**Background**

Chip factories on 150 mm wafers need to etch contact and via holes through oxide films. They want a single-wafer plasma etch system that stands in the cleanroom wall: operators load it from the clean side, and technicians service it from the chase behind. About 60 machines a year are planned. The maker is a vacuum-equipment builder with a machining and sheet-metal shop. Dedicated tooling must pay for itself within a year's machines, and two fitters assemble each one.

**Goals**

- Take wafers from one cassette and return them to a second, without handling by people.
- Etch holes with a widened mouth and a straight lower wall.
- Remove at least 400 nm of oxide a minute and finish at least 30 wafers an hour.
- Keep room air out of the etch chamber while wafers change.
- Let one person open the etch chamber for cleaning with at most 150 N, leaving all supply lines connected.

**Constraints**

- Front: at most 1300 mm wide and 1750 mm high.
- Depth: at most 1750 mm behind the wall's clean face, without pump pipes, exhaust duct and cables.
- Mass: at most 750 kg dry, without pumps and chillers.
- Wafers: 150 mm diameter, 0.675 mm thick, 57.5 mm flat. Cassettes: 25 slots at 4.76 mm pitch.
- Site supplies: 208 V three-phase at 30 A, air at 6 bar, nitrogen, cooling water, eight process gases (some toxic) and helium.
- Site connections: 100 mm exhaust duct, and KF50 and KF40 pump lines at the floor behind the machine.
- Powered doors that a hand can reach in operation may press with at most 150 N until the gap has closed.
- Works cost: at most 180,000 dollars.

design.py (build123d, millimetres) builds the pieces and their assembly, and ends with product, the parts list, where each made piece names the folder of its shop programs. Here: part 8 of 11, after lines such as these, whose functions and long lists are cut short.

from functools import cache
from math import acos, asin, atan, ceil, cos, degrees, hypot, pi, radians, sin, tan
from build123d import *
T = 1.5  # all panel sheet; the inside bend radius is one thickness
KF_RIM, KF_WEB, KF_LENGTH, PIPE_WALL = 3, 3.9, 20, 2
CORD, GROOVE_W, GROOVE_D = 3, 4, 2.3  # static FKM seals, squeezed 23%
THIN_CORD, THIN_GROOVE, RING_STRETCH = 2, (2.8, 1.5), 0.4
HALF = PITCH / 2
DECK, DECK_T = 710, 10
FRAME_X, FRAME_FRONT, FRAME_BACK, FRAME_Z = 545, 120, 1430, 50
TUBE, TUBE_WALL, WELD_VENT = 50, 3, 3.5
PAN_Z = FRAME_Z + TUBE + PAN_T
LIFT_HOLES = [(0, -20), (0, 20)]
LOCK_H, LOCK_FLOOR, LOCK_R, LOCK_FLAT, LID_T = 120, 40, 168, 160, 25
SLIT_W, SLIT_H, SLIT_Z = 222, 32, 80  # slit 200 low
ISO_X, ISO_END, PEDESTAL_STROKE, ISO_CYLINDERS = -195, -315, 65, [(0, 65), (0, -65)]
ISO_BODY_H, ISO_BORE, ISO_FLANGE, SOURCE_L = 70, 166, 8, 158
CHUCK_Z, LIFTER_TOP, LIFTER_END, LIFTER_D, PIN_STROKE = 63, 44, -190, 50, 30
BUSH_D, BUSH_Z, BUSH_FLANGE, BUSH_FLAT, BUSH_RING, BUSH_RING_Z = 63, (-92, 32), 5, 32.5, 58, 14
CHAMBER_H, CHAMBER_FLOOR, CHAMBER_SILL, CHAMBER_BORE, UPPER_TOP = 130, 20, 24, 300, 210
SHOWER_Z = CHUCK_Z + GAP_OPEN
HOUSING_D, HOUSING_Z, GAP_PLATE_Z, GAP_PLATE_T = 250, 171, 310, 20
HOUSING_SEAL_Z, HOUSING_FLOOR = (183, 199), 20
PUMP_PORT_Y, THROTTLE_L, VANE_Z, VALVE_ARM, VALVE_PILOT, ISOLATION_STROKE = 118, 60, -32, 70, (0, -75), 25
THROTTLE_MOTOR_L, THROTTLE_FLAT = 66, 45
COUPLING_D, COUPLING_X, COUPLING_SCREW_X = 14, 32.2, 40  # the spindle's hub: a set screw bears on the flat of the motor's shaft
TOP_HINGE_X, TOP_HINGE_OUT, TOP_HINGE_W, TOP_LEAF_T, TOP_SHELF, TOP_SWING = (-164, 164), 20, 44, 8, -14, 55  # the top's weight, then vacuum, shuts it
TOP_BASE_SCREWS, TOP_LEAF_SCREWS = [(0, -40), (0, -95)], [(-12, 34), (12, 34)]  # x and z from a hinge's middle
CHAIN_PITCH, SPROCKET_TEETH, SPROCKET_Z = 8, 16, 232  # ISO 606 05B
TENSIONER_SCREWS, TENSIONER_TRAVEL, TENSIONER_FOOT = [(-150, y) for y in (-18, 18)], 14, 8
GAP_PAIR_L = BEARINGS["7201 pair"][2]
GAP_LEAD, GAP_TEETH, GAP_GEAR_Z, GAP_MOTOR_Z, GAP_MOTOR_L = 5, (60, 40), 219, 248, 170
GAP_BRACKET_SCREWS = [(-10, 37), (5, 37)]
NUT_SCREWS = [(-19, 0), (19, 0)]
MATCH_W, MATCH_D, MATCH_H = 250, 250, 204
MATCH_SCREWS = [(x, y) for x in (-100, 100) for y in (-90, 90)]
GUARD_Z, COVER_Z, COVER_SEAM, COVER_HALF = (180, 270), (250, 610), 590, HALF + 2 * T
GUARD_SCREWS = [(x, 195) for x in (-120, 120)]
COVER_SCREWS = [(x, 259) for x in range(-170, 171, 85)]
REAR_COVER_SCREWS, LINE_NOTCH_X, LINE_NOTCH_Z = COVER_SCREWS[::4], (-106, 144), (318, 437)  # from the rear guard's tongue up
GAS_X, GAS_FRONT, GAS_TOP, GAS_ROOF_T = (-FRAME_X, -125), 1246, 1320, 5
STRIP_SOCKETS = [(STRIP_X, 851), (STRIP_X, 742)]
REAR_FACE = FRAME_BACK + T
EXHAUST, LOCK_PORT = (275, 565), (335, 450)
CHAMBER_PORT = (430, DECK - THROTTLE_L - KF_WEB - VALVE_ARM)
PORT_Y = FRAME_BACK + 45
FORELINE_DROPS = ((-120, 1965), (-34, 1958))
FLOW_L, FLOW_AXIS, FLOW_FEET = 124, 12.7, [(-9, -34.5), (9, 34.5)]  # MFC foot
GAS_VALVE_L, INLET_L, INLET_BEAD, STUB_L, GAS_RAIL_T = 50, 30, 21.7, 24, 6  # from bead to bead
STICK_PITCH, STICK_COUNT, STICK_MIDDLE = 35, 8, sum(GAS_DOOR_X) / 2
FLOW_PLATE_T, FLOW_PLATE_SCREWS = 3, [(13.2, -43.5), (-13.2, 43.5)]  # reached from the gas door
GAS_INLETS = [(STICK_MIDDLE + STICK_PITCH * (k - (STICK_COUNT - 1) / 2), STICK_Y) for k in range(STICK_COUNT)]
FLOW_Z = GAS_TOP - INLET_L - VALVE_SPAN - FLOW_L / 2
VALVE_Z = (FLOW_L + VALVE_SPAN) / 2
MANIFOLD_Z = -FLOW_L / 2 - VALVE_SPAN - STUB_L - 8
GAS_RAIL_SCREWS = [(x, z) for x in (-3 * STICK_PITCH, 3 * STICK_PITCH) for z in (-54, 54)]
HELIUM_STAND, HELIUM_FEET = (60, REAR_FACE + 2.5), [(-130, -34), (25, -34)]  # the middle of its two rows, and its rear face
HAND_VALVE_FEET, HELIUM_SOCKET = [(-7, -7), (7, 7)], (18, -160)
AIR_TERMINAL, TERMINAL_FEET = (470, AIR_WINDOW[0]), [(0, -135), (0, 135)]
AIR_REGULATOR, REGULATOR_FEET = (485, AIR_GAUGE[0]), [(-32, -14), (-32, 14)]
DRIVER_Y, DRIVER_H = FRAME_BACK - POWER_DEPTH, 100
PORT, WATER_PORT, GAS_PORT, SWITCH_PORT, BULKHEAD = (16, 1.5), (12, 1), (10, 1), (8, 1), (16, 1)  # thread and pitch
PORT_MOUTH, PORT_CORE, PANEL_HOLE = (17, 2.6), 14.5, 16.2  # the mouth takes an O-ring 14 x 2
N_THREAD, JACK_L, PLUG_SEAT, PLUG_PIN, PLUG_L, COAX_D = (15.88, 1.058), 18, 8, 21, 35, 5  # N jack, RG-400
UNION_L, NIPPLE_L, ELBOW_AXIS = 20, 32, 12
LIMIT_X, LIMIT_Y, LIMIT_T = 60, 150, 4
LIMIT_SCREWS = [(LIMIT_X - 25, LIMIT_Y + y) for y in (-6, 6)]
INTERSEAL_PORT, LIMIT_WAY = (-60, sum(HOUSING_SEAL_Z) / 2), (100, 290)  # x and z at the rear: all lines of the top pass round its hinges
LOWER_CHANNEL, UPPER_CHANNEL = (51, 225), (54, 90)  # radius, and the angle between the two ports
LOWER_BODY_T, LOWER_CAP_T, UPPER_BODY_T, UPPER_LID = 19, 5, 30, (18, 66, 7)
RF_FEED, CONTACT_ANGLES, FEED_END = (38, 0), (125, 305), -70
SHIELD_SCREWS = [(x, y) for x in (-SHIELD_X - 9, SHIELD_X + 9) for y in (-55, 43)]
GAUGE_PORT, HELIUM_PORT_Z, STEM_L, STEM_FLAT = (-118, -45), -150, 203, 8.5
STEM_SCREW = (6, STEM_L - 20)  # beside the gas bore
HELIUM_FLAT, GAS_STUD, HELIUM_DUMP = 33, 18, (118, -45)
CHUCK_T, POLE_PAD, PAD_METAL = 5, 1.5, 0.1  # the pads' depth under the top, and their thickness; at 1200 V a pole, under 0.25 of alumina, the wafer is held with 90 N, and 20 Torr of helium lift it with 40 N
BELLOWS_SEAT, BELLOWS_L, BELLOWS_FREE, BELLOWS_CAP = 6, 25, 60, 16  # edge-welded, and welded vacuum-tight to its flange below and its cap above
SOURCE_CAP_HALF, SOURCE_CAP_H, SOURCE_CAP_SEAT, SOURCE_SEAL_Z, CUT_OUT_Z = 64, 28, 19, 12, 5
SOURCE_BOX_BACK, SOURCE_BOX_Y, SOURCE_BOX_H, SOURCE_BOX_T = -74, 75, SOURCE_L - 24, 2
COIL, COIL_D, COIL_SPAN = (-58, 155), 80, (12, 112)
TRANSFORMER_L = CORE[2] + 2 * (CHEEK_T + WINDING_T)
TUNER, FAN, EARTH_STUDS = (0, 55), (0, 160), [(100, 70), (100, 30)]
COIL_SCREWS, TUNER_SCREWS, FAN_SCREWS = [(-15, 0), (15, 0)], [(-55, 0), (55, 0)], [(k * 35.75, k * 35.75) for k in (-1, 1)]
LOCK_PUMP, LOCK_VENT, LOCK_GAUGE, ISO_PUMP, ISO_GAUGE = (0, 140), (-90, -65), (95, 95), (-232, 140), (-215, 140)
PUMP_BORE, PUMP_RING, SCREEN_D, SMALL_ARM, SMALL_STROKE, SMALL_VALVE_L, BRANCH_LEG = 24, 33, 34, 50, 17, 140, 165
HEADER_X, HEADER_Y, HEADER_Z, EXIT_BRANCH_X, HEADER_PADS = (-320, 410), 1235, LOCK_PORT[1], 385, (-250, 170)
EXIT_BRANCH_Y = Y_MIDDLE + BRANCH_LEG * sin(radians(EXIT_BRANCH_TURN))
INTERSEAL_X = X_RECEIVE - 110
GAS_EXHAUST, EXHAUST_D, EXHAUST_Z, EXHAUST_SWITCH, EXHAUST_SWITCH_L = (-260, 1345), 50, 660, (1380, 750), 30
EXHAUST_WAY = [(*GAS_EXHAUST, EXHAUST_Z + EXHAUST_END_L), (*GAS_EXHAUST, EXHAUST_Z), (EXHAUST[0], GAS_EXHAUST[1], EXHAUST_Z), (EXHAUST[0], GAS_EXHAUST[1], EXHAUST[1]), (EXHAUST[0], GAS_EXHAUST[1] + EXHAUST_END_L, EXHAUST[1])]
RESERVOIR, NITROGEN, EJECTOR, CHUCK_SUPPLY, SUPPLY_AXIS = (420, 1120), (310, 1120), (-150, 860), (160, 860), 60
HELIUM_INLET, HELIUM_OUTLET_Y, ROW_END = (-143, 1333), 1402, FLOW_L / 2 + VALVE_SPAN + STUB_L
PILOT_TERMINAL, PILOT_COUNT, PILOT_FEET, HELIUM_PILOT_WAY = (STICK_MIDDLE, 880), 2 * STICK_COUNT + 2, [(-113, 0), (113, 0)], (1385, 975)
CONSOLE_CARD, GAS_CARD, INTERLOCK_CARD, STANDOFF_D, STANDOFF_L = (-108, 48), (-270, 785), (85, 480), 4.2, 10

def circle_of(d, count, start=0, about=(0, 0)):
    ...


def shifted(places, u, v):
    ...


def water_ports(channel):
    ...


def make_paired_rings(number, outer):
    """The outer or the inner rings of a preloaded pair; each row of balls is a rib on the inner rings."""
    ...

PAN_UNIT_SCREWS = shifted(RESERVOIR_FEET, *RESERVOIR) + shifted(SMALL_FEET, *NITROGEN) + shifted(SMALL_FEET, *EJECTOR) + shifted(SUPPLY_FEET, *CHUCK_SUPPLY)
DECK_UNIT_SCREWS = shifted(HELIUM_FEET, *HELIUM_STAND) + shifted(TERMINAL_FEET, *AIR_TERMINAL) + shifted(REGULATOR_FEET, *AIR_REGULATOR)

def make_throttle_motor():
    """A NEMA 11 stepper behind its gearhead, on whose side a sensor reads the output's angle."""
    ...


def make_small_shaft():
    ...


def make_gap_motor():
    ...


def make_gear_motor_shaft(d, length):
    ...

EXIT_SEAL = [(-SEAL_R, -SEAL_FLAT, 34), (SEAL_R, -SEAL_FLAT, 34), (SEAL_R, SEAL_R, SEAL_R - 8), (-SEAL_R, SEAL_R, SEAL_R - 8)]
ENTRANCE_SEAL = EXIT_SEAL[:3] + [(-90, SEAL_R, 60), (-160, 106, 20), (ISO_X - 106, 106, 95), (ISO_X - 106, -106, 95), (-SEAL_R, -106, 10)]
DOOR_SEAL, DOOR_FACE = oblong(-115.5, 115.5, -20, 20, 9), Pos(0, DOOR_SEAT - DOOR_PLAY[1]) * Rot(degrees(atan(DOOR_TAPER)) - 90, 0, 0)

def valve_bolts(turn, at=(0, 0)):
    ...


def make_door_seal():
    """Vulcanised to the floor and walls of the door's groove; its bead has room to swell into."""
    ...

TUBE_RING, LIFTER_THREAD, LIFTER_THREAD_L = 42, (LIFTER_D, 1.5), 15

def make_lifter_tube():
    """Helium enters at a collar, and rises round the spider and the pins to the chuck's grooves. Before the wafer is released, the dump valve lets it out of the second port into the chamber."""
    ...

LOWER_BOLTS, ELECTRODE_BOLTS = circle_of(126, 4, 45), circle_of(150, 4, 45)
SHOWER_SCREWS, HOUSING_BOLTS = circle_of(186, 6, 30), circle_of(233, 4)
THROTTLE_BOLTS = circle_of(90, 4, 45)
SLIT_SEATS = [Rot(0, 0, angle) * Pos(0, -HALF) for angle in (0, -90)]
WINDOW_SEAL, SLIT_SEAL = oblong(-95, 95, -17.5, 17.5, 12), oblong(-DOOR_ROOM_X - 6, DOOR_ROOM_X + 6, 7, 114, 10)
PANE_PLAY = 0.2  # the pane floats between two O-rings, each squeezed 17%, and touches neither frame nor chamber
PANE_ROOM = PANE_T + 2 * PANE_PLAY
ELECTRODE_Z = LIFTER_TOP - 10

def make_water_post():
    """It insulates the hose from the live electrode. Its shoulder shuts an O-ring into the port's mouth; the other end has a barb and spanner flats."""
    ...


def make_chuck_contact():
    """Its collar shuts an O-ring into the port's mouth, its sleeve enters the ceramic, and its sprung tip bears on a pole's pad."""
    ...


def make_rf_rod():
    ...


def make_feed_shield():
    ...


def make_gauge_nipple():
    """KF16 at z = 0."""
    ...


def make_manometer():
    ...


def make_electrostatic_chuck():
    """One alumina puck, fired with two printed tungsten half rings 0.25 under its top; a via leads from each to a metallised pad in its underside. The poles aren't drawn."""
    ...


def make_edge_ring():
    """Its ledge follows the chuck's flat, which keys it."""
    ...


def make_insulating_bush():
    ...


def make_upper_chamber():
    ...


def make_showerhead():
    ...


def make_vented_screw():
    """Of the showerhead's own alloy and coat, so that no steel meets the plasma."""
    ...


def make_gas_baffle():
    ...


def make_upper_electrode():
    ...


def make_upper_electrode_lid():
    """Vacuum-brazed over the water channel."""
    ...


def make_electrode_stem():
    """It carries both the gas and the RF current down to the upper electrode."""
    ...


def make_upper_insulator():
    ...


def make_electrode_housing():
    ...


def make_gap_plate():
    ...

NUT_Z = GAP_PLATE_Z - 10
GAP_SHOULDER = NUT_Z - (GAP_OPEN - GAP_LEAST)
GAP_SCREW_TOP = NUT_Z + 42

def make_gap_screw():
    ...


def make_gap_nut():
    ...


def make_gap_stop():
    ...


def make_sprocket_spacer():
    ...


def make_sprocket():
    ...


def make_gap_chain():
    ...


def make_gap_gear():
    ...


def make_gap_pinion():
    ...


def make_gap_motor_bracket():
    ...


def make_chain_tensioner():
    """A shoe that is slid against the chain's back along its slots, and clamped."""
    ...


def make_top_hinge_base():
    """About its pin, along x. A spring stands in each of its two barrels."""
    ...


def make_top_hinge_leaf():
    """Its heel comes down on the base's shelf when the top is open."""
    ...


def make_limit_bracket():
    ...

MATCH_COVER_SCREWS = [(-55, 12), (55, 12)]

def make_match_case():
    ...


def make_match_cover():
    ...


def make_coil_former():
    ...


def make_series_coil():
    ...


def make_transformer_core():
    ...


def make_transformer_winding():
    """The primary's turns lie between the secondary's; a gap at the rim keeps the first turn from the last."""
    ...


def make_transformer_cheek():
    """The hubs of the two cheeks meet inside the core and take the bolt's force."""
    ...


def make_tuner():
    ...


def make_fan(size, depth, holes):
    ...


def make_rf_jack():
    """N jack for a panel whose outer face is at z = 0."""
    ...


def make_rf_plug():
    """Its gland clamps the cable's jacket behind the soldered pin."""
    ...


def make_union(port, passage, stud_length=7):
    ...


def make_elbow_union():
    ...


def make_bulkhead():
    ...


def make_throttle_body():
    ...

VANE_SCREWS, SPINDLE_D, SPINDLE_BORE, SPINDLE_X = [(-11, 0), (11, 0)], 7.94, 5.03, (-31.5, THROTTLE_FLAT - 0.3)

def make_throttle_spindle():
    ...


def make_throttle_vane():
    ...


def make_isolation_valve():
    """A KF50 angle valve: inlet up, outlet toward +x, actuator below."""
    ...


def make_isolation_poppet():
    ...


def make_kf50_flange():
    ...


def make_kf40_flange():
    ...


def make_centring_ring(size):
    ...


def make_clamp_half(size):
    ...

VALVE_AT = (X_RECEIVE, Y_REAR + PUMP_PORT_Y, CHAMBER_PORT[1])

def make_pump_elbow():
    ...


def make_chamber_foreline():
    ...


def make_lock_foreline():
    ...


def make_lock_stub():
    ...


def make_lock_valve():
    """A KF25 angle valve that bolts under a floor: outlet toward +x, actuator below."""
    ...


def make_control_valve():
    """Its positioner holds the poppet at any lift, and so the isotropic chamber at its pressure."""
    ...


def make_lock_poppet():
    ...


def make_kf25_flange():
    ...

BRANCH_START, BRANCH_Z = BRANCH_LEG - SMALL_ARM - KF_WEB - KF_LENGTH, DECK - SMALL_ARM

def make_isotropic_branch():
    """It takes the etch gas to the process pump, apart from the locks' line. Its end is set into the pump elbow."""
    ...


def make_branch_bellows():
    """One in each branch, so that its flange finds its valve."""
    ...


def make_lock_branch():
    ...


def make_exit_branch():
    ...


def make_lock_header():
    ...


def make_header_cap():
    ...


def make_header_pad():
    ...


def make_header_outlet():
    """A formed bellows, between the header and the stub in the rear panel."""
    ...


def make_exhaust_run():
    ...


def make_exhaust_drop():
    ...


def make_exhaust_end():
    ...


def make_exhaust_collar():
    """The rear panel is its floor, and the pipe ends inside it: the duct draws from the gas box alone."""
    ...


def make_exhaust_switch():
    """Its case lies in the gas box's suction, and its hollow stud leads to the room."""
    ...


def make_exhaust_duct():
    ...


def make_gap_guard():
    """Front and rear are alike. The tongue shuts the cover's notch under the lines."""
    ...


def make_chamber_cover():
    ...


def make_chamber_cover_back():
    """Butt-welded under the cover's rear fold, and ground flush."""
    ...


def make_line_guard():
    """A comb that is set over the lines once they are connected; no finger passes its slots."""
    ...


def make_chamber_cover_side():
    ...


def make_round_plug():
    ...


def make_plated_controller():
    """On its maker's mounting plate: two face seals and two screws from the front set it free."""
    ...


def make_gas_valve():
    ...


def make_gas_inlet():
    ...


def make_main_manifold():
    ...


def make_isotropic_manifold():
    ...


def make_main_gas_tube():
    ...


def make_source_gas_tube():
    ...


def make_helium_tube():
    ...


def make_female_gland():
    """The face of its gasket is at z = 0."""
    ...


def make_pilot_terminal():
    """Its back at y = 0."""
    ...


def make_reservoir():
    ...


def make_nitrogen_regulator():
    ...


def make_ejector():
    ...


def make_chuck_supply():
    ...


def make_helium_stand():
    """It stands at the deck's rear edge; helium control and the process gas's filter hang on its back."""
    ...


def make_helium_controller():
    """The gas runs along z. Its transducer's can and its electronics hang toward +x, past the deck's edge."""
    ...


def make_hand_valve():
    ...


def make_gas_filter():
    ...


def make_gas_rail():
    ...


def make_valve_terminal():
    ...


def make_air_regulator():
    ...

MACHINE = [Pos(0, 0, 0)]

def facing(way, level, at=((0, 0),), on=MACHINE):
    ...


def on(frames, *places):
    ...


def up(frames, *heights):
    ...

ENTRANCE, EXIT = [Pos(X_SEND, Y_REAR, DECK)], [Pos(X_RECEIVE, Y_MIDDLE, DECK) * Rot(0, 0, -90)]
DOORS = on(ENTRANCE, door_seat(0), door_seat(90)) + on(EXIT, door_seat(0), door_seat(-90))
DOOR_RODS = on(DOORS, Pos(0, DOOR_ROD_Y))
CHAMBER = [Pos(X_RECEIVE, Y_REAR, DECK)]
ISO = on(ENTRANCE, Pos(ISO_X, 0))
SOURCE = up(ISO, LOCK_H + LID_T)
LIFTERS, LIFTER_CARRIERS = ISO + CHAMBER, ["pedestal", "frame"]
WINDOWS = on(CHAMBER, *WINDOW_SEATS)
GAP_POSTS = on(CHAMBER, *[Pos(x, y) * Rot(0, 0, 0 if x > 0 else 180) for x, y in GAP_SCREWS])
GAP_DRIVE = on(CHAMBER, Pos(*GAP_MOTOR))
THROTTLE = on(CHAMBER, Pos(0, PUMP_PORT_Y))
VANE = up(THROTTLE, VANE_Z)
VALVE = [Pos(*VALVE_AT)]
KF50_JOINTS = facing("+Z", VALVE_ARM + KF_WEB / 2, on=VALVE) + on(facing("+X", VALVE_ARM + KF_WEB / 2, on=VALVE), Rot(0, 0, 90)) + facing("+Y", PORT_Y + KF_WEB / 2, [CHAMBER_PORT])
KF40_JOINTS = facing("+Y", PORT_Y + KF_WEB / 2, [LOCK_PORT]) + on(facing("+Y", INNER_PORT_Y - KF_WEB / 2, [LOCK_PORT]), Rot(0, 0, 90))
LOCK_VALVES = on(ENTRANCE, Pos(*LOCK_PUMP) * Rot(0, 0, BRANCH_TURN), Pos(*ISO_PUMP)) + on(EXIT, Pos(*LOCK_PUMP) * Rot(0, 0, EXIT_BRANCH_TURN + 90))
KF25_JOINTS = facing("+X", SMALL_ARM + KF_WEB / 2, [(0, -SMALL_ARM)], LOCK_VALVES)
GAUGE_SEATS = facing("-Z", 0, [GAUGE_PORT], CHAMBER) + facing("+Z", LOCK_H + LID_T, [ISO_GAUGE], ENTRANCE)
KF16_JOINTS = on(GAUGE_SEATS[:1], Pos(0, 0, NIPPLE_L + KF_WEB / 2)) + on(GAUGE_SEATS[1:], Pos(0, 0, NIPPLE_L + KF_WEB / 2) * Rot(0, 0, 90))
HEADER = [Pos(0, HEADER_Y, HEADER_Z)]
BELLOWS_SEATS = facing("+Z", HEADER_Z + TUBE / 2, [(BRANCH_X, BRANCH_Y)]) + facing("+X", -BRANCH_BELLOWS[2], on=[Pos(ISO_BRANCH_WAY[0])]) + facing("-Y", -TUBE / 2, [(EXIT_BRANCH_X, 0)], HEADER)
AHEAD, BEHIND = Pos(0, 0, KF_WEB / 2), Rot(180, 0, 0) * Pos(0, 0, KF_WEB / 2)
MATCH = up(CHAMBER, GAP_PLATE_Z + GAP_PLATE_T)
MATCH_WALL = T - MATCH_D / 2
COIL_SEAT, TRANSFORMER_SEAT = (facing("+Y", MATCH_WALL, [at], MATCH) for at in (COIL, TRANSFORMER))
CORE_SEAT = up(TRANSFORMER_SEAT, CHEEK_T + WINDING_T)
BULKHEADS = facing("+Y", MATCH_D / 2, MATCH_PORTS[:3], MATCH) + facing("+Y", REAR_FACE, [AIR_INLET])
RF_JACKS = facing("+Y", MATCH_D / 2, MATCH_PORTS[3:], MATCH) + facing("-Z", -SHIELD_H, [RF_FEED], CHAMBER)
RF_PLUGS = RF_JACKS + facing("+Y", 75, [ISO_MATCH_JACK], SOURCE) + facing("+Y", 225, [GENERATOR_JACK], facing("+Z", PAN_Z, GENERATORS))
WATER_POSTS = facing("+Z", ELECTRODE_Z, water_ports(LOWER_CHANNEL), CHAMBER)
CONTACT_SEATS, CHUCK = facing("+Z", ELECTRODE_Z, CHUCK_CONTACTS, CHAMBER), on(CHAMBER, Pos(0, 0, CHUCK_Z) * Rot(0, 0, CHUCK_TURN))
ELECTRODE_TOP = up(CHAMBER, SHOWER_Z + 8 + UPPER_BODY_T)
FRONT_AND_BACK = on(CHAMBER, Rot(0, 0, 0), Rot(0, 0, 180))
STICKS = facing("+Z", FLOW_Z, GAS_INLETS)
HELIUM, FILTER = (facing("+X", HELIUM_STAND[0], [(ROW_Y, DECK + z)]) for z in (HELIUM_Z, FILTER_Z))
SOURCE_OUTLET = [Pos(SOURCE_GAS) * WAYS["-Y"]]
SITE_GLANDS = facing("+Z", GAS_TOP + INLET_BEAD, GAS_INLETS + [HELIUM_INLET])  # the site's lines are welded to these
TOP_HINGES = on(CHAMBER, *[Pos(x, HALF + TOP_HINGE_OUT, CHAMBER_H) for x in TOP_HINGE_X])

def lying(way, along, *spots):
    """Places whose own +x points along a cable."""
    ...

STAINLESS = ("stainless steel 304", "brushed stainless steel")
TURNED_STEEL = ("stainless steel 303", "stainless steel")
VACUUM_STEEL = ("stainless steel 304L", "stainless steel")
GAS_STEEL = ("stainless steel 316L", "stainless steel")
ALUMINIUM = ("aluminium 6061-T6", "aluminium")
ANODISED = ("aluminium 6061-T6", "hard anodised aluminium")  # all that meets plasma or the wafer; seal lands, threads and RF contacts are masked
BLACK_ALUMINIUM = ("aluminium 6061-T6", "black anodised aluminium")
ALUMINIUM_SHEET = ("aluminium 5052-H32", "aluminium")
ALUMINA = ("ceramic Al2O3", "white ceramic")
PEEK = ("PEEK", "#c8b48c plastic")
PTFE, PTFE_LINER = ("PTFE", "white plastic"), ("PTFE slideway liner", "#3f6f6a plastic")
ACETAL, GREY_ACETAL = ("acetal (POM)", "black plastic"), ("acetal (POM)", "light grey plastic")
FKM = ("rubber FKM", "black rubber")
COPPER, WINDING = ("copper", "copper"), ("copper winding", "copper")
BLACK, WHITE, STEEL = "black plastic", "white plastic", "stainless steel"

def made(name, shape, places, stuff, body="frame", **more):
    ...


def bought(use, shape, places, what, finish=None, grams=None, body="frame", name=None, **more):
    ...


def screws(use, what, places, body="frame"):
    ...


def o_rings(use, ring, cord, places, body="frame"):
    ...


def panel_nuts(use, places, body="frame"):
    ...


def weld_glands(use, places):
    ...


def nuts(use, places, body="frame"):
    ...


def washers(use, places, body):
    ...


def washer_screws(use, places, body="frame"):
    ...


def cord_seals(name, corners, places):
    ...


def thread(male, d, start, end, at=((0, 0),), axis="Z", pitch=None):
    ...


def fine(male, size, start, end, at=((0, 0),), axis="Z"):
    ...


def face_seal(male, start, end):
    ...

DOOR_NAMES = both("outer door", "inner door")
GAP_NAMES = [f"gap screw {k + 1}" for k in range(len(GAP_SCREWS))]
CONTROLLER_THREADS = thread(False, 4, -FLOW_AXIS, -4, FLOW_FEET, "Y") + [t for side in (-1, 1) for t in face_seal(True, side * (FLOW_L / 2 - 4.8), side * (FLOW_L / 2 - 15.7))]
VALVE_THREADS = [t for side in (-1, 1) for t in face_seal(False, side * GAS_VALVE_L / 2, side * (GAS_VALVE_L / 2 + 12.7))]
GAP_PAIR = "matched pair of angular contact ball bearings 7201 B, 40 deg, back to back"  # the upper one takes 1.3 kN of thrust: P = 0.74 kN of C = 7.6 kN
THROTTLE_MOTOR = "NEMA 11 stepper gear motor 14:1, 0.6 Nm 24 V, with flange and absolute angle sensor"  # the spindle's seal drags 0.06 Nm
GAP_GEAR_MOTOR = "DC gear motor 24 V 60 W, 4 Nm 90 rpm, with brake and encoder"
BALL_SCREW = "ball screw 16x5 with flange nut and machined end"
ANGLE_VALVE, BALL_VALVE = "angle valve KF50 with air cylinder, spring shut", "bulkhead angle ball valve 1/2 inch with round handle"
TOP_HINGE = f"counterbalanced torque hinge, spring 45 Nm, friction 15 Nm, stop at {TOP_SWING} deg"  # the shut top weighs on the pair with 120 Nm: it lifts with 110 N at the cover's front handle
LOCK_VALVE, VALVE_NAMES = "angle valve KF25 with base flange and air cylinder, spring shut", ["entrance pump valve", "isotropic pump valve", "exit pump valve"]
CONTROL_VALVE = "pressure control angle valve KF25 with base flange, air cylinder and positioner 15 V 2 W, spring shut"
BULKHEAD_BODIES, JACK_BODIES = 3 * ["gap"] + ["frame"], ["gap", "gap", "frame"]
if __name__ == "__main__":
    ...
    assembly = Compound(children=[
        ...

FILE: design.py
        *made("Water post", make_water_post(), WATER_POSTS, PEEK, threads=fine(True, PORT, 0, 10)),  # Water post
        *bought("Chuck contact", make_chuck_contact(), CONTACT_SEATS, "vacuum feedthrough with insulated spring contact 3 kV, M10x1", WHITE, 20, threads=fine(True, GAS_PORT, PORT_MOUTH[1], 10)),  # Chuck contact
        *made("RF rod", make_rf_rod(), facing("+Z", ELECTRODE_Z, [RF_FEED], CHAMBER), COPPER, threads=thread(True, 6, 0, 12)),  # RF rod
        *made("Feed shield", make_feed_shield(), CHAMBER, ALUMINIUM_SHEET),  # Feed shield
        *screws("Feed shield screw", "ISO7380 M4x10", facing("-Z", -T, SHIELD_SCREWS, CHAMBER)),  # Button screw M4x10
        *made("Gauge nipple", make_gauge_nipple(), on(KF16_JOINTS, BEHIND), GAS_STEEL, threads=fine(True, PORT, NIPPLE_L, NIPPLE_L + 11)),  # Gauge nipple
        *bought("KF16 ring", make_centring_ring(16), KF16_JOINTS, "KF16 centring ring with FKM O-ring", STEEL, 6),  # KF16 ring
        *bought("KF16 clamp", make_clamp_half(16), on(KF16_JOINTS, Rot(0, 0, 0), Rot(0, 0, 180)), "KF16 hinged clamp", "aluminium", 25),  # KF16 clamp
        *bought("Manometer", make_manometer(), on(KF16_JOINTS, AHEAD), "capacitance manometer 10 Torr with trip contact, KF16, 15 V 1 W", STEEL, 380),  # Manometer
        *made("Insulating bush", make_insulating_bush(), facing("-Z", 0, LOWER_BOLTS, CHAMBER) + facing("+Z", HOUSING_Z + HOUSING_FLOOR, ELECTRODE_BOLTS, CHAMBER), PEEK, ["frame", "gap"]),  # Insulating bush
        *washer_screws("Electrode bolt", facing("-Z", -5, LOWER_BOLTS, CHAMBER) + facing("+Z", HOUSING_Z + HOUSING_FLOOR + 5, ELECTRODE_BOLTS, CHAMBER), ["frame", "gap"]),  # Washer screw M6x50
        *made("Electrostatic chuck", make_electrostatic_chuck(), up(CHUCK, -CHUCK_T), ALUMINA),  # Electrostatic chuck
        *made("Edge ring", make_edge_ring(), up(CHUCK, -CHUCK_T), ALUMINA),  # Edge ring
        *made("Lifter tube", make_lifter_tube(), CHAMBER, PEEK, threads=fine(True, LIFTER_THREAD, LIFTER_TOP - 10, LIFTER_TOP)),  # Lifter tube
        *made("Upper chamber", make_upper_chamber(), up(CHAMBER, CHAMBER_H), ANODISED, body="chamber top"),  # Upper chamber
        *bought("Top hinge base", make_top_hinge_base(), TOP_HINGES, TOP_HINGE, STEEL, 1100),  # Top hinge base
        *bought("Top hinge leaf", make_top_hinge_leaf(), TOP_HINGES, TOP_HINGE, STEEL, 280, "chamber top"),  # Top hinge leaf
        *screws("Top hinge screw", "ISO4762 M8x25", [seat for holes in (TOP_BASE_SCREWS, TOP_LEAF_SCREWS) for seat in facing("+Y", TOP_LEAF_T - TOP_HINGE_OUT, holes, TOP_HINGES)], ["frame", "chamber top"]),  # Cap screw M8x25
        *made("Showerhead", make_showerhead(), up(CHAMBER, SHOWER_Z), ANODISED, "gap"),  # Showerhead
        *bought("Showerhead screw", make_vented_screw(), facing("-Z", SHOWER_Z, SHOWER_SCREWS, CHAMBER), "vented countersunk screw M4x16, hard anodised aluminium", ANODISED[1], 0.6, "gap",
                material=ANODISED[0], threads=thread(True, 4, -2.5, -16)),  # Showerhead screw
        *made("Gas baffle", make_gas_baffle(), on(CHAMBER, Pos(0, 0, SHOWER_Z + 8), Pos(0, 0, SHOWER_Z + 13) * Rot(0, 0, 15)), ANODISED, "gap"),  # Gas baffle
        *made("Upper electrode", make_upper_electrode(), up(CHAMBER, SHOWER_Z + 8), ANODISED, "gap", threads=fine(False, PORT, UPPER_BODY_T - PORT_MOUTH[1], 12)),  # Upper electrode
        *made("Upper electrode lid", make_upper_electrode_lid(), up(ELECTRODE_TOP, -UPPER_LID[2]), ANODISED, "gap"),  # Upper electrode lid
        *made("Electrode stem", make_electrode_stem(), ELECTRODE_TOP, ALUMINIUM, "gap", threads=fine(True, PORT, 0, -14)),  # Electrode stem
        *screws("Stem screw", "ISO7380 M4x8", facing("+X", STEM_FLAT, [STEM_SCREW], ELECTRODE_TOP), "gap"),  # Button screw M4x8
        *made("Upper insulator", make_upper_insulator(), up(CHAMBER, SHOWER_Z), ALUMINA, "gap"),  # Upper insulator
        *made("Electrode housing", make_electrode_housing(), up(CHAMBER, HOUSING_Z), BLACK_ALUMINIUM, "gap"),  # Electrode housing

        *made("Gap plate", make_gap_plate(), up(CHAMBER, GAP_PLATE_Z), BLACK_ALUMINIUM, "gap"),  # Gap plate
        *screws("Housing bolt", "ISO4762 M6x20", facing("+Z", -11, HOUSING_BOLTS, MATCH), "gap"),  # Cap screw M6x20
        *bought("Gap nut", make_gap_nut(), up(GAP_POSTS, NUT_Z), BALL_SCREW, "steel", 190, "gap", threads=thread(False, 5, 10, 0, NUT_SCREWS)),  # Gap nut
        *screws("Gap nut screw", "ISO4762 M5x30", facing("+Z", GAP_PLATE_Z + GAP_PLATE_T, NUT_SCREWS, GAP_POSTS), "gap"),  # Cap screw M5x30
        *bought("Gap screw", make_gap_screw(), up(GAP_POSTS, GAP_SHOULDER), BALL_SCREW, "steel", 185, GAP_NAMES, threads=thread(False, 5, GAP_SCREW_TOP - GAP_SHOULDER, GAP_SCREW_TOP - GAP_SHOULDER - 12)),  # Gap screw
        *bought("Gap outer ring", make_paired_rings("7201 pair", True), up(GAP_POSTS, UPPER_TOP - GAP_PAIR_L), GAP_PAIR, "steel", 50, body="chamber top"),  # Gap outer ring
        *bought("Gap inner ring", make_paired_rings("7201 pair", False), up(GAP_POSTS, UPPER_TOP - GAP_PAIR_L), GAP_PAIR, "steel", 22, GAP_NAMES),  # Gap inner ring
        *made("Gap stop", make_gap_stop(), up(GAP_POSTS, GAP_SCREW_TOP), TURNED_STEEL, GAP_NAMES),  # Gap stop
        *screws("Gap stop screw", "ISO4762 M5x12", up(GAP_POSTS, GAP_SCREW_TOP + 4), GAP_NAMES),  # Cap screw M5x12
        *made("Sprocket spacer", make_sprocket_spacer(), up(GAP_POSTS[1:], UPPER_TOP), TURNED_STEEL, GAP_NAMES[1:]),  # Sprocket spacer
        *bought("Sprocket", make_sprocket(), up(GAP_POSTS, SPROCKET_Z), "sprocket 05B, 16 teeth, bore 12", "blackened steel", 75, GAP_NAMES, threads=thread(False, 5, 13.5, 6, [(0, 12)], "X")),  # Sprocket
        *screws("Sprocket set screw", "ISO4026 M5x8", facing("+X", 13.5, [(0, SPROCKET_Z + 12)], GAP_POSTS), GAP_NAMES),  # Set screw M5x8
        *bought("Gap chain", make_gap_chain(), up(CHAMBER, SPROCKET_Z), "roller chain 05B, 168 links", "blackened steel", 240, body="chamber top"),  # Gap chain
        *made("Gap gear", make_gap_gear(), up(GAP_POSTS[:1], GAP_GEAR_Z), TURNED_STEEL, GAP_NAMES[0]),  # Gap gear
        *made("Gap pinion", make_gap_pinion(), up(GAP_DRIVE, GAP_GEAR_Z), ("brass C360", "brass"), "gap pinion"),  # Gap pinion
        *screws("Gap gear set screw", "ISO4026 M5x8", facing("+X", 13.5, [(0, GAP_GEAR_Z - 4)], GAP_POSTS[:1]) + facing("+X", 11.5, [(0, GAP_GEAR_Z - 4)], GAP_DRIVE), [GAP_NAMES[0], "gap pinion"]),  # Set screw M5x8
        *made("Gap motor bracket", make_gap_motor_bracket(), up(GAP_DRIVE, GAP_MOTOR_Z), ALUMINIUM, body="chamber top"),  # Gap motor bracket
        *screws("Gap bracket screw", "ISO4762 M5x30", facing("+Z", UPPER_TOP + 20, GAP_BRACKET_SCREWS, GAP_DRIVE), body="chamber top"),  # Cap screw M5x30
        *bought("Gap motor", make_gap_motor(), facing("-Z", GAP_MOTOR_Z, on=GAP_DRIVE), GAP_GEAR_MOTOR, "grey paint", 1100, threads=thread(False, 3, 0, -8, circle_of(32, 4, 45)), body="chamber top"),  # Gap motor
        *bought("Gap motor shaft", make_gear_motor_shaft(8, 37), facing("-Z", GAP_MOTOR_Z, on=GAP_DRIVE), GAP_GEAR_MOTOR, STEEL, 25, "gap pinion"),  # Gap motor shaft
        *screws("Gap motor screw", "ISO4762 M3x10", facing("-Z", GAP_MOTOR_Z - 5, circle_of(32, 4, 45), GAP_DRIVE), body="chamber top"),  # Cap screw M3x10
        *made("Chain tensioner", make_chain_tensioner(), up(CHAMBER, UPPER_TOP), ACETAL, "chamber top"),  # Chain tensioner
        *screws("Tensioner screw", "ISO4762 M5x16", facing("+Z", UPPER_TOP + TENSIONER_FOOT, TENSIONER_SCREWS, CHAMBER), "chamber top"),  # Cap screw M5x16
        *made("Limit bracket", make_limit_bracket(), CHAMBER, ALUMINIUM_SHEET, body="chamber top"),  # Limit bracket
        *screws("Limit bracket screw", "ISO4762 M4x12", facing("+Z", UPPER_TOP + LIMIT_T, LIMIT_SCREWS, CHAMBER), body="chamber top"),  # Cap screw M4x12
        *made("Match case", make_match_case(), MATCH, ALUMINIUM_SHEET, "gap"),  # Match case
        *screws("Match screw", "ISO7380 M4x10", facing("+Z", T, MATCH_SCREWS, MATCH), "gap"),  # Button screw M4x10
        *made("Match cover", make_match_cover(), MATCH, ALUMINIUM_SHEET, "gap"),  # Match cover
        *screws("Match cover screw", "TAPPING 4.2x9.5", facing("+X", MATCH_W / 2 + T, MATCH_COVER_SCREWS, on(MATCH, Rot(0, 0, 0), Rot(0, 0, 180))), "gap"),  # Tapping screw 4.2x9.5
        *made("Coil former", make_coil_former(), COIL_SEAT, PTFE, "gap"),  # Coil former
        *made("Series coil", make_series_coil(), up(COIL_SEAT, COIL_SPAN[0]), WINDING, "gap"),  # Series coil
        *screws("Coil screw", "ISO4762 M5x16", facing("-Z", -T, COIL_SCREWS, COIL_SEAT), "gap"),  # Cap screw M5x16
        *bought("Transformer core", make_transformer_core(), CORE_SEAT, "MnZn power ferrite ring core 100 x 60 x 40, coated", "dark grey ceramic", 950, "gap", material="ceramic ferrite MnZn"),  # Transformer core
        *made("Transformer winding", make_transformer_winding(), CORE_SEAT, WINDING, "gap"),  # Transformer winding
        *made("Transformer cheek", make_transformer_cheek(), TRANSFORMER_SEAT + facing("-Z", TRANSFORMER_L, on=TRANSFORMER_SEAT), PEEK, "gap"),  # Transformer cheek
        *screws("Transformer bolt", "ISO4762 M6x80", facing("-Z", -T, on=TRANSFORMER_SEAT), "gap"),  # Cap screw M6x80
        *nuts("Transformer nut", up(TRANSFORMER_SEAT, TRANSFORMER_L + 1.6), "gap"),  # Nut M6
        *washers("Transformer washer", up(TRANSFORMER_SEAT, TRANSFORMER_L), "gap"),  # Washer M6
        *bought("Tuner", make_tuner(), facing("+Y", MATCH_WALL, [TUNER], MATCH), "RF phase detector with tap relays 400 kHz, 24 V 5 W", "aluminium", 600, "gap", threads=thread(False, 4, 0, 10, TUNER_SCREWS)),  # Tuner
        *screws("Tuner screw", "ISO7380 M4x10", facing("-Y", -MATCH_D / 2, shifted(TUNER_SCREWS, *TUNER), MATCH), "gap"),  # Button screw M4x10
        *screws("Match earth stud", "ISO4762 M6x20", facing("-Y", -MATCH_D / 2, EARTH_STUDS, MATCH), "gap"),  # Cap screw M6x20
        *nuts("Match earth nut", facing("+Y", MATCH_WALL, EARTH_STUDS, MATCH), "gap"),  # Nut M6
        *bought("Match fan", make_fan(80, 25, FAN_SCREWS), facing("-Y", -MATCH_WALL, [FAN], MATCH), "fan 80 x 25, 24 V 3 W", BLACK, 80, "gap", "Fan", material="PBT-GF30"),  # Fan
        *screws("Fan screw", "TAPPING 4.2x9.5", facing("+Y", MATCH_D / 2, shifted(FAN_SCREWS, *FAN), MATCH), "gap"),  # Tapping screw 4.2x9.5
        *bought("RF jack", make_rf_jack(), RF_JACKS, "N jack, bulkhead", "chrome", 30, JACK_BODIES, threads=fine(True, BULKHEAD, 0, -9) + fine(True, N_THREAD, 3, JACK_L)),  # RF jack
        *bought("RF plug", make_rf_plug(), RF_PLUGS, "N plug for RG-400", "chrome", 35, JACK_BODIES + 3 * ["frame"], threads=fine(False, N_THREAD, PLUG_SEAT, JACK_L)),  # RF plug
        *bought("Bulkhead", make_bulkhead(), BULKHEADS, "bulkhead hose union M16x1", STEEL, 45, BULKHEAD_BODIES, material="stainless steel 316L", threads=fine(True, BULKHEAD, 0, -9)),  # Bulkhead
        *panel_nuts("Bulkhead nut", facing("-Z", -T, on=BULKHEADS + RF_JACKS), BULKHEAD_BODIES + JACK_BODIES),  # Panel nut M16x1
        *bought("Water union", make_union(WATER_PORT[0], 7), facing("+Z", 0, water_ports(UPPER_CHANNEL), ELECTRODE_TOP), "hose union M12x1 with seal", STEEL, 25, "gap",
                material="stainless steel 316L", threads=fine(True, WATER_PORT, 0, -7)),  # Water union
        *bought("Gas union", make_union(GAS_PORT[0], 4.6, GAS_STUD), facing("+X", HELIUM_FLAT, [(0, HELIUM_PORT_Z)], CHAMBER) + facing("+Z", TUBE / 2, [(INTERSEAL_X, 0)], HEADER)
                + facing("-Y", -HELIUM_FLAT, [(0, HELIUM_PORT_Z)], CHAMBER), "hose union M10x1, long stud, with seal", STEEL, 25, material="stainless steel 316L", threads=fine(True, GAS_PORT, 0, -GAS_STUD)),  # Gas union
        *bought("Gas elbow", make_elbow_union(), on(up(ELECTRODE_TOP, STEM_L), Rot(0, 0, 180)) + on(facing("+Y", HALF, [INTERSEAL_PORT], CHAMBER), Rot(0, 0, 45)) + on(up(SOURCE, ISO_BODY_H + SOURCE_L + 4), Rot(0, 0, 120)),
                "swivel hose elbow M10x1 with seal", STEEL, 30, ["gap", "chamber top", "frame"], material="stainless steel 316L", threads=fine(True, GAS_PORT, 0, -7)),  # Gas elbow

        *made("Throttle body", make_throttle_body(), up(THROTTLE, -THROTTLE_L), ANODISED),  # Throttle body
        *screws("Throttle bolt", "ISO4762 M5x16", facing("-Z", -8, THROTTLE_BOLTS, THROTTLE)),  # Cap screw M5x16
        *bought("Throttle motor", make_throttle_motor(), facing("-X", THROTTLE_FLAT, on=VANE), THROTTLE_MOTOR, "black paint", 210),  # Throttle motor
        *screws("Throttle motor screw", "ISO7380 M3x8", facing("+X", THROTTLE_FLAT + 3, [(v, u) for u, v in LIFT_HOLES], VANE)),  # Button screw M3x8
        *bought("Throttle motor shaft", make_small_shaft(), on(facing("-X", THROTTLE_FLAT, on=VANE), Rot(0, 0, 180)), THROTTLE_MOTOR, STEEL, 5, "throttle"),  # Throttle motor shaft
        *made("Throttle spindle", make_throttle_spindle(), VANE, TURNED_STEEL, "throttle"),  # Throttle spindle
        *screws("Throttle set screw", "ISO4026 M3x5", facing("-Z", -COUPLING_D / 2, [(COUPLING_SCREW_X, 0)], VANE), "throttle"),  # Set screw M3x5
        *made("Throttle vane", make_throttle_vane(), VANE, VACUUM_STEEL, "throttle"),  # Throttle vane
        *screws("Vane screw", "ISO7380 M3x8", facing("-Z", -T / 2, VANE_SCREWS, VANE), "throttle"),  # Button screw M3x8
        *bought("Isolation valve", make_isolation_valve(), VALVE, ANGLE_VALVE, "aluminium", 1700),  # Isolation valve
        *bought("Isolation poppet", make_isolation_poppet(), VALVE, ANGLE_VALVE, STEEL, 250, "isolation valve"),  # Isolation poppet
        *made("Pump elbow", make_pump_elbow(), [Pos(CHAMBER_PORT[0], *VALVE_AT[1:])], VACUUM_STEEL),  # Pump elbow
        *made("Chamber foreline", make_chamber_foreline(), [Pos(CHAMBER_PORT[0], PORT_Y, CHAMBER_PORT[1])], VACUUM_STEEL),  # Chamber foreline
        *made("KF50 flange", make_kf50_flange(), on(KF50_JOINTS[1:2], AHEAD) + on(KF50_JOINTS[2:], BEHIND, AHEAD) + facing("+Z", 0, FORELINE_DROPS[:1]), VACUUM_STEEL),  # KF50 flange
        *bought("KF50 ring", make_centring_ring(50), KF50_JOINTS, "KF50 centring ring with FKM O-ring", STEEL, 22),  # KF50 ring
        *bought("KF50 clamp", make_clamp_half(50), on(KF50_JOINTS, Rot(0, 0, 0), Rot(0, 0, 180)), "KF50 hinged clamp", "aluminium", 75),  # KF50 clamp
        *made("Lock stub", make_lock_stub(), facing("-Y", PORT_Y - KF_LENGTH, [LOCK_PORT]), VACUUM_STEEL),  # Lock stub
        *made("Lock foreline", make_lock_foreline(), [Pos(LOCK_PORT[0], PORT_Y, LOCK_PORT[1])], VACUUM_STEEL),  # Lock foreline
        *made("KF40 flange", make_kf40_flange(), on(KF40_JOINTS[:1], BEHIND, AHEAD) + facing("+Z", 0, FORELINE_DROPS[1:]) + on(KF40_JOINTS[1:], BEHIND, AHEAD), VACUUM_STEEL),  # KF40 flange
        *bought("KF40 ring", make_centring_ring(40), KF40_JOINTS, "KF40 centring ring with FKM O-ring", STEEL, 16),  # KF40 ring
        *bought("KF40 clamp", make_clamp_half(40), on(KF40_JOINTS, Rot(0, 0, 0), Rot(0, 0, 180)), "KF40 hinged clamp", "aluminium", 50),  # KF40 clamp
        *bought("Lock valve", make_lock_valve(), LOCK_VALVES[::2], LOCK_VALVE, "aluminium", 520),  # Lock valve
        *bought("Lock poppet", make_lock_poppet(), LOCK_VALVES[::2], LOCK_VALVE, STEEL, 90, VALVE_NAMES[::2]),  # Lock poppet
        *bought("Control valve", make_control_valve(), LOCK_VALVES[1:2], CONTROL_VALVE, "aluminium", 700),  # Control valve

        *bought("Control poppet", make_lock_poppet(), LOCK_VALVES[1:2], CONTROL_VALVE, STEEL, 90, VALVE_NAMES[1]),  # Control poppet
        *screws("Lock valve bolt", "ISO4762 M5x16", facing("-Z", -8, valve_bolts(0), LOCK_VALVES)),  # Cap screw M5x16
        *bought("KF25 ring", make_centring_ring(25), KF25_JOINTS, "KF25 centring ring with FKM O-ring", STEEL, 10),  # KF25 ring
        *bought("KF25 clamp", make_clamp_half(25), on(KF25_JOINTS, Rot(0, 0, 0), Rot(0, 0, 180)), "KF25 hinged clamp", "aluminium", 35),  # KF25 clamp
        *made("KF25 flange", make_kf25_flange(), on(KF25_JOINTS, AHEAD), VACUUM_STEEL),  # KF25 flange
        *made("Lock branch", make_lock_branch(), on(LOCK_VALVES[:1], Pos(BRANCH_LEG, 0, -SMALL_ARM)), VACUUM_STEEL),  # Lock branch
        *made("Isotropic branch", make_isotropic_branch(), MACHINE, VACUUM_STEEL),  # Isotropic branch
        *made("Exit branch", make_exit_branch(), [Pos(EXIT_BRANCH_X, EXIT_BRANCH_Y, BRANCH_Z)], VACUUM_STEEL),  # Exit branch
        *made("Branch bellows", make_branch_bellows(), BELLOWS_SEATS, GAS_STEEL),  # Branch bellows
        *made("Lock header", make_lock_header(), HEADER, VACUUM_STEEL),  # Lock header
        *made("Header cap", make_header_cap(), facing("-X", HEADER_X[0], on=HEADER) + facing("+X", HEADER_X[1], on=HEADER), VACUUM_STEEL),  # Header cap
        *made("Header pad", make_header_pad(), facing("+Y", TUBE / 2, [(x, 0) for x in HEADER_PADS], HEADER), VACUUM_STEEL),  # Header pad
        *screws("Header screw", "ISO7380 M4x8", facing("+Y", DRIVER_Y + T, [(x, HEADER_Z) for x in HEADER_PADS])),  # Button screw M4x8
        *made("Header outlet", make_header_outlet(), facing("+Y", HEADER_Y + TUBE / 2, [LOCK_PORT]), VACUUM_STEEL),  # Header outlet
        *made("Exhaust run", make_exhaust_run(), [Pos(EXHAUST_WAY[1])], STAINLESS),  # Exhaust run
        *made("Exhaust drop", make_exhaust_drop(), [Pos(EXHAUST_WAY[2])], STAINLESS),  # Exhaust drop
        *made("Exhaust end", make_exhaust_end(), [*lying("+X", "+Y", EXHAUST_WAY[1]), Pos(EXHAUST_WAY[3])], STAINLESS),  # Exhaust end
        *made("Exhaust collar", make_exhaust_collar(), facing("+Y", REAR_FACE, [EXHAUST]), STAINLESS),  # Exhaust collar
        *bought("Exhaust switch", make_exhaust_switch(), facing("-X", GAS_X[1] - T, [EXHAUST_SWITCH]), "differential pressure switch, shuts at 50 Pa of suction, M16x1, 24 V 1 A", BLACK, 60,
                threads=fine(True, BULKHEAD, 0, -9)),  # Exhaust switch
        *panel_nuts("Exhaust switch nut", facing("+X", GAS_X[1], [EXHAUST_SWITCH])),  # Panel nut M16x1
        *bought("Exhaust duct", make_exhaust_duct(), [Pos(EXHAUST[0], REAR_FACE + 15, EXHAUST[1])], "corrugated aluminium duct 100 with band clip", "aluminium", 350),  # Exhaust duct

        *cord_seals("Entrance lid seal", ENTRANCE_SEAL, up(ENTRANCE, LOCK_H)),  # Entrance lid seal
        *cord_seals("Exit lid seal", EXIT_SEAL, up(EXIT, LOCK_H)),  # Exit lid seal
        *made("Door seal", make_door_seal(), on(up(DOORS, SLIT_Z), DOOR_FACE), FKM, DOOR_NAMES),  # Door seal
        *cord_seals("Slit seal", SLIT_SEAL, facing("-Y", 0, on=on(CHAMBER, *SLIT_SEATS))),  # Slit seal
        *cord_seals("Window seal", WINDOW_SEAL, facing("-Y", -PANE_PLAY / 2, on=WINDOWS) + facing("+Y", PANE_PLAY / 2 - PANE_ROOM, on=WINDOWS)),  # Window seal
        *o_rings("Rod O-ring", 8, 2, up(DOOR_RODS, 1.3) + facing("+X", COUPLING_X - 1.5, on=VANE)),  # O-ring 8x2
        *o_rings("Contact O-ring", 8, THIN_CORD, up(CONTACT_SEATS, PORT_MOUTH[1] / 2)),  # O-ring 8x2
        *o_rings("Pedestal O-ring", 180, CORD, up(ISO, LOCK_H - PEDESTAL_STROKE - GROOVE_D + CORD / 2), "pedestal"),  # O-ring 180x3
        *o_rings("Stem O-ring", LIFTER_D, CORD, up(ISO, 6, 22)),  # O-ring 50x3
        *o_rings("Isotropic O-ring", 180, CORD, up(SOURCE, -GROOVE_D / 2)),  # O-ring 180x3
        *o_rings("Source O-ring", 50, CORD, up(SOURCE, ISO_BODY_H - 4, ISO_BODY_H + SOURCE_BOX_H + SOURCE_SEAL_Z)),  # O-ring 50x3
        *o_rings("Chamber O-ring", 312, CORD, up(CHAMBER, CHAMBER_H - GROOVE_D / 2)),  # O-ring 312x3
        *o_rings("Lower O-ring", 145, CORD, up(CHAMBER, CHAMBER_FLOOR - GROOVE_D / 2, LIFTER_TOP - 10 + GROOVE_D / 2)),  # O-ring 145x3
        *o_rings("Upper O-ring", 180, CORD, up(CHAMBER, SHOWER_Z + 38 - GROOVE_D / 2, HOUSING_Z + GROOVE_D / 2), "gap"),  # O-ring 180x3
        *o_rings("Housing O-ring", 249, 5, up(CHAMBER, *HOUSING_SEAL_Z), body="chamber top"),  # O-ring 249x5
        *o_rings("Throttle O-ring", 58, CORD, up(THROTTLE, -GROOVE_D / 2)),  # O-ring 58x3
        *o_rings("Bush O-ring", BUSH_RING, CORD, up(ISO, BUSH_RING_Z)),  # O-ring 58x3
        *o_rings("Valve O-ring", PUMP_RING, CORD, up(LOCK_VALVES, -GROOVE_D / 2)),  # O-ring 33x3
        *o_rings("Passage O-ring", PUMP_RING, CORD, facing("+Z", LOCK_H - GROOVE_D / 2, [ISO_PUMP], ENTRANCE)),  # O-ring 33x3
        *o_rings("Bellows O-ring", 33, CORD, up(LIFTERS, LIFTER_END + BELLOWS_SEAT - GROOVE_D / 2), LIFTER_CARRIERS),  # O-ring 33x3
        *o_rings("Tube O-ring", TUBE_RING, THIN_CORD, up(LIFTERS, LIFTER_TOP + THIN_GROOVE[1] / 2), LIFTER_CARRIERS),  # O-ring 42x2
        *o_rings("Port O-ring", 14, THIN_CORD, up(GAUGE_SEATS + ELECTRODE_TOP, -PORT_MOUTH[1] / 2) + up(WATER_POSTS, PORT_MOUTH[1] / 2), ["frame", "frame", "gap", "frame", "frame"]),  # O-ring 14x2

        *made("Gas rail", make_gas_rail(), [Pos(STICK_MIDDLE, GAS_FRONT + T, FLOW_Z)], ALUMINIUM),  # Gas rail
        *screws("Gas rail screw", "ISO7380 M4x8", facing("-Y", GAS_FRONT, shifted(GAS_RAIL_SCREWS, STICK_MIDDLE, FLOW_Z))),  # Button screw M4x8
        *bought("Flow controller", make_plated_controller(), STICKS, "mass flow controller with mounting plate, 20 to 1000 sccm, face seal 1/4, 15 V 3 W", STEEL, 780, material="stainless steel 316L",
                threads=CONTROLLER_THREADS[len(FLOW_FEET):]),  # Flow controller
        *screws("Controller plate screw", "ISO7380 M4x8", facing("+Y", -FLOW_AXIS, FLOW_PLATE_SCREWS, STICKS)),  # Button screw M4x8
        *bought("Helium controller", make_helium_controller(), HELIUM, "helium pressure controller 50 sccm 20 Torr with capacitance transducer, face seal 1/4, 15 V 3 W", STEEL, 1400, material="stainless steel 316L", threads=CONTROLLER_THREADS),  # Helium controller
        *screws("Controller screw", "ISO10642 M4x12", facing("-Y", -FLOW_AXIS - GAS_RAIL_T, FLOW_FEET, HELIUM)),  # Countersunk screw M4x12
        *bought("Gas valve", make_gas_valve(), up(STICKS + HELIUM, VALVE_Z, -VALVE_Z), "air-opened diaphragm valve, face seal 1/4 female, with retained gaskets", STEEL, 230, material="stainless steel 316L",
                threads=VALVE_THREADS),  # Gas valve
        *bought("Gas inlet", make_gas_inlet(), facing("+Z", GAS_TOP, GAS_INLETS + [HELIUM_INLET]), "bulkhead union, face seal 1/4 male", STEEL, 50, material="stainless steel 316L",
                threads=face_seal(True, 4.8 - INLET_L, 15.7 - INLET_L) + fine(True, BULKHEAD, 0, -9) + face_seal(True, 6, 16.9)),  # Gas inlet
        *weld_glands("Manifold stub", up(STICKS, MANIFOLD_Z + 8)),  # Weld gland
        *made("Main manifold", make_main_manifold(), up(STICKS[2:3], MANIFOLD_Z), GAS_STEEL),  # Main manifold
        *made("Isotropic manifold", make_isotropic_manifold(), on(STICKS[1:2], Pos(0, 0, MANIFOLD_Z) * Rot(0, 0, 180)), GAS_STEEL),  # Isotropic manifold
        *made("Main gas tube", make_main_gas_tube(), MACHINE, GAS_STEEL),  # Main gas tube
        *made("Source gas tube", make_source_gas_tube(), MACHINE, GAS_STEEL),  # Source gas tube
        *made("Helium tube", make_helium_tube(), MACHINE, GAS_STEEL),  # Helium tube
        *bought("Hand valve", make_hand_valve(), up(FILTER, -VALVE_Z, VALVE_Z), "diaphragm shut-off valve, face seal 1/4 female, with retained gaskets", STEEL, 260, material="stainless steel 316L", threads=VALVE_THREADS + thread(False, 4, -FLOW_AXIS, -4, HAND_VALVE_FEET, "Y")),  # Hand valve
        *screws("Hand valve screw", "ISO10642 M4x12", facing("-Y", -FLOW_AXIS - GAS_RAIL_T, HAND_VALVE_FEET, up(FILTER, -VALVE_Z))),  # Countersunk screw M4x12
        *bought("Gas filter", make_gas_filter(), FILTER, "all-metal gas filter 3 nm, face seal 1/4 male", STEEL, 250, material="stainless steel 316L", threads=CONTROLLER_THREADS[len(FLOW_FEET):]),  # Gas filter
        *weld_glands("Tube gland", up(FILTER, -ROW_END) + SOURCE_OUTLET + up(HELIUM, -ROW_END) + facing("-Z", ROW_END, on=HELIUM + FILTER)),  # Weld gland
        *bought("Female gland", make_female_gland(), facing("-Z", GAS_TOP - INLET_L, [HELIUM_INLET]) + up(SOURCE_OUTLET, STUB_L) + SITE_GLANDS,
                "weld gland with nut and retained gasket, face seal 1/4 female", STEEL, 35, material="stainless steel 316L", threads=face_seal(False, -12.7, 0)),  # Female gland
        *bought("Pilot terminal", make_pilot_terminal(), [Pos(PILOT_TERMINAL[0], GAS_FRONT + T, PILOT_TERMINAL[1])], "valve terminal, 18 solenoid valves 24 V 0.4 W", "dark grey plastic", 1300,
                threads=thread(False, 4, 0, 8, PILOT_FEET, "Y")),  # Pilot terminal
        *screws("Pilot terminal screw", "ISO7380 M4x8", facing("-Y", GAS_FRONT, shifted(PILOT_FEET, *PILOT_TERMINAL))),  # Button screw M4x8
        *bought("Air reservoir", make_reservoir(), facing("+Z", PAN_Z, [RESERVOIR]), "air reservoir 1.5 l, 10 bar, with check valve and pressure switch that opens under 5 bar", STEEL, 1500),  # Air reservoir
        *bought("Nitrogen regulator", make_nitrogen_regulator(), facing("+Z", PAN_Z, [NITROGEN]), "nitrogen regulator 1 bar with fine filter", STEEL, 550),  # Nitrogen regulator
        *bought("Ejector", make_ejector(), facing("+Z", PAN_Z, [EJECTOR]), "vacuum ejector with valve and switch 24 V 1 W", BLACK, 110),  # Ejector
        *bought("Chuck supply", make_chuck_supply(), facing("+Z", PAN_Z, [CHUCK_SUPPLY]), "bipolar chuck supply +/-1200 V with RF filter and discharge, 24 V 5 W", "aluminium", 700),  # Chuck supply
        *screws("Pan unit screw", "ISO4762 M5x12", facing("+Z", PAN_Z + 3, PAN_UNIT_SCREWS)),  # Cap screw M5x12
        *made("Helium stand", make_helium_stand(), [Pos(*HELIUM_STAND, DECK)], ALUMINIUM_SHEET),  # Helium stand
        *bought("Valve terminal", make_valve_terminal(), [Pos(*AIR_TERMINAL, DECK)], "valve terminal, 22 solenoid valves 24 V 0.4 W, on feet", "dark grey plastic", 1600),  # Valve terminal
        *bought("Air regulator", make_air_regulator(), [Pos(*AIR_REGULATOR, DECK)], "air regulator 5.5 bar with gauge and stand", BLACK, 300),  # Air regulator
        *screws("Deck unit screw", "ISO4762 M5x12", facing("+Z", DECK + 6, DECK_UNIT_SCREWS)),  # Cap screw M5x12
        *bought("Pump plug", make_round_plug(), facing("+Y", FRAME_BACK, STRIP_SOCKETS[1:]), "circular plug, 12 poles, angled", BLACK, 50),  # Pump plug

        *made("Gap guard", make_gap_guard(), FRONT_AND_BACK, STAINLESS, body="chamber top"),  # Gap guard
        *screws("Gap guard screw", "ISO7380 M4x10", facing("-Y", -HALF - T, GUARD_SCREWS, FRONT_AND_BACK), body="chamber top"),  # Button screw M4x10
        *made("Chamber cover", make_chamber_cover(), CHAMBER, STAINLESS, body="chamber top"),  # Chamber cover
        *made("Chamber cover back", make_chamber_cover_back(), CHAMBER, STAINLESS, body="chamber top"),  # Chamber cover back
        *made("Chamber cover side", make_chamber_cover_side(), on(FRONT_AND_BACK, Pos(HALF + 2, 0)), STAINLESS, body="chamber top"),  # Chamber cover side
        *screws("Chamber cover screw", "TAPPING 4.2x9.5", facing("-Y", -COVER_HALF, COVER_SCREWS, CHAMBER) + facing("+Y", COVER_HALF, REAR_COVER_SCREWS, CHAMBER), body="chamber top"),  # Tapping screw 4.2x9.5
        *made("Line guard", make_line_guard(), on(CHAMBER, Pos(0, COVER_HALF - T + STANDOFF_L)), GREY_ACETAL, body="chamber top"),  # Line guard
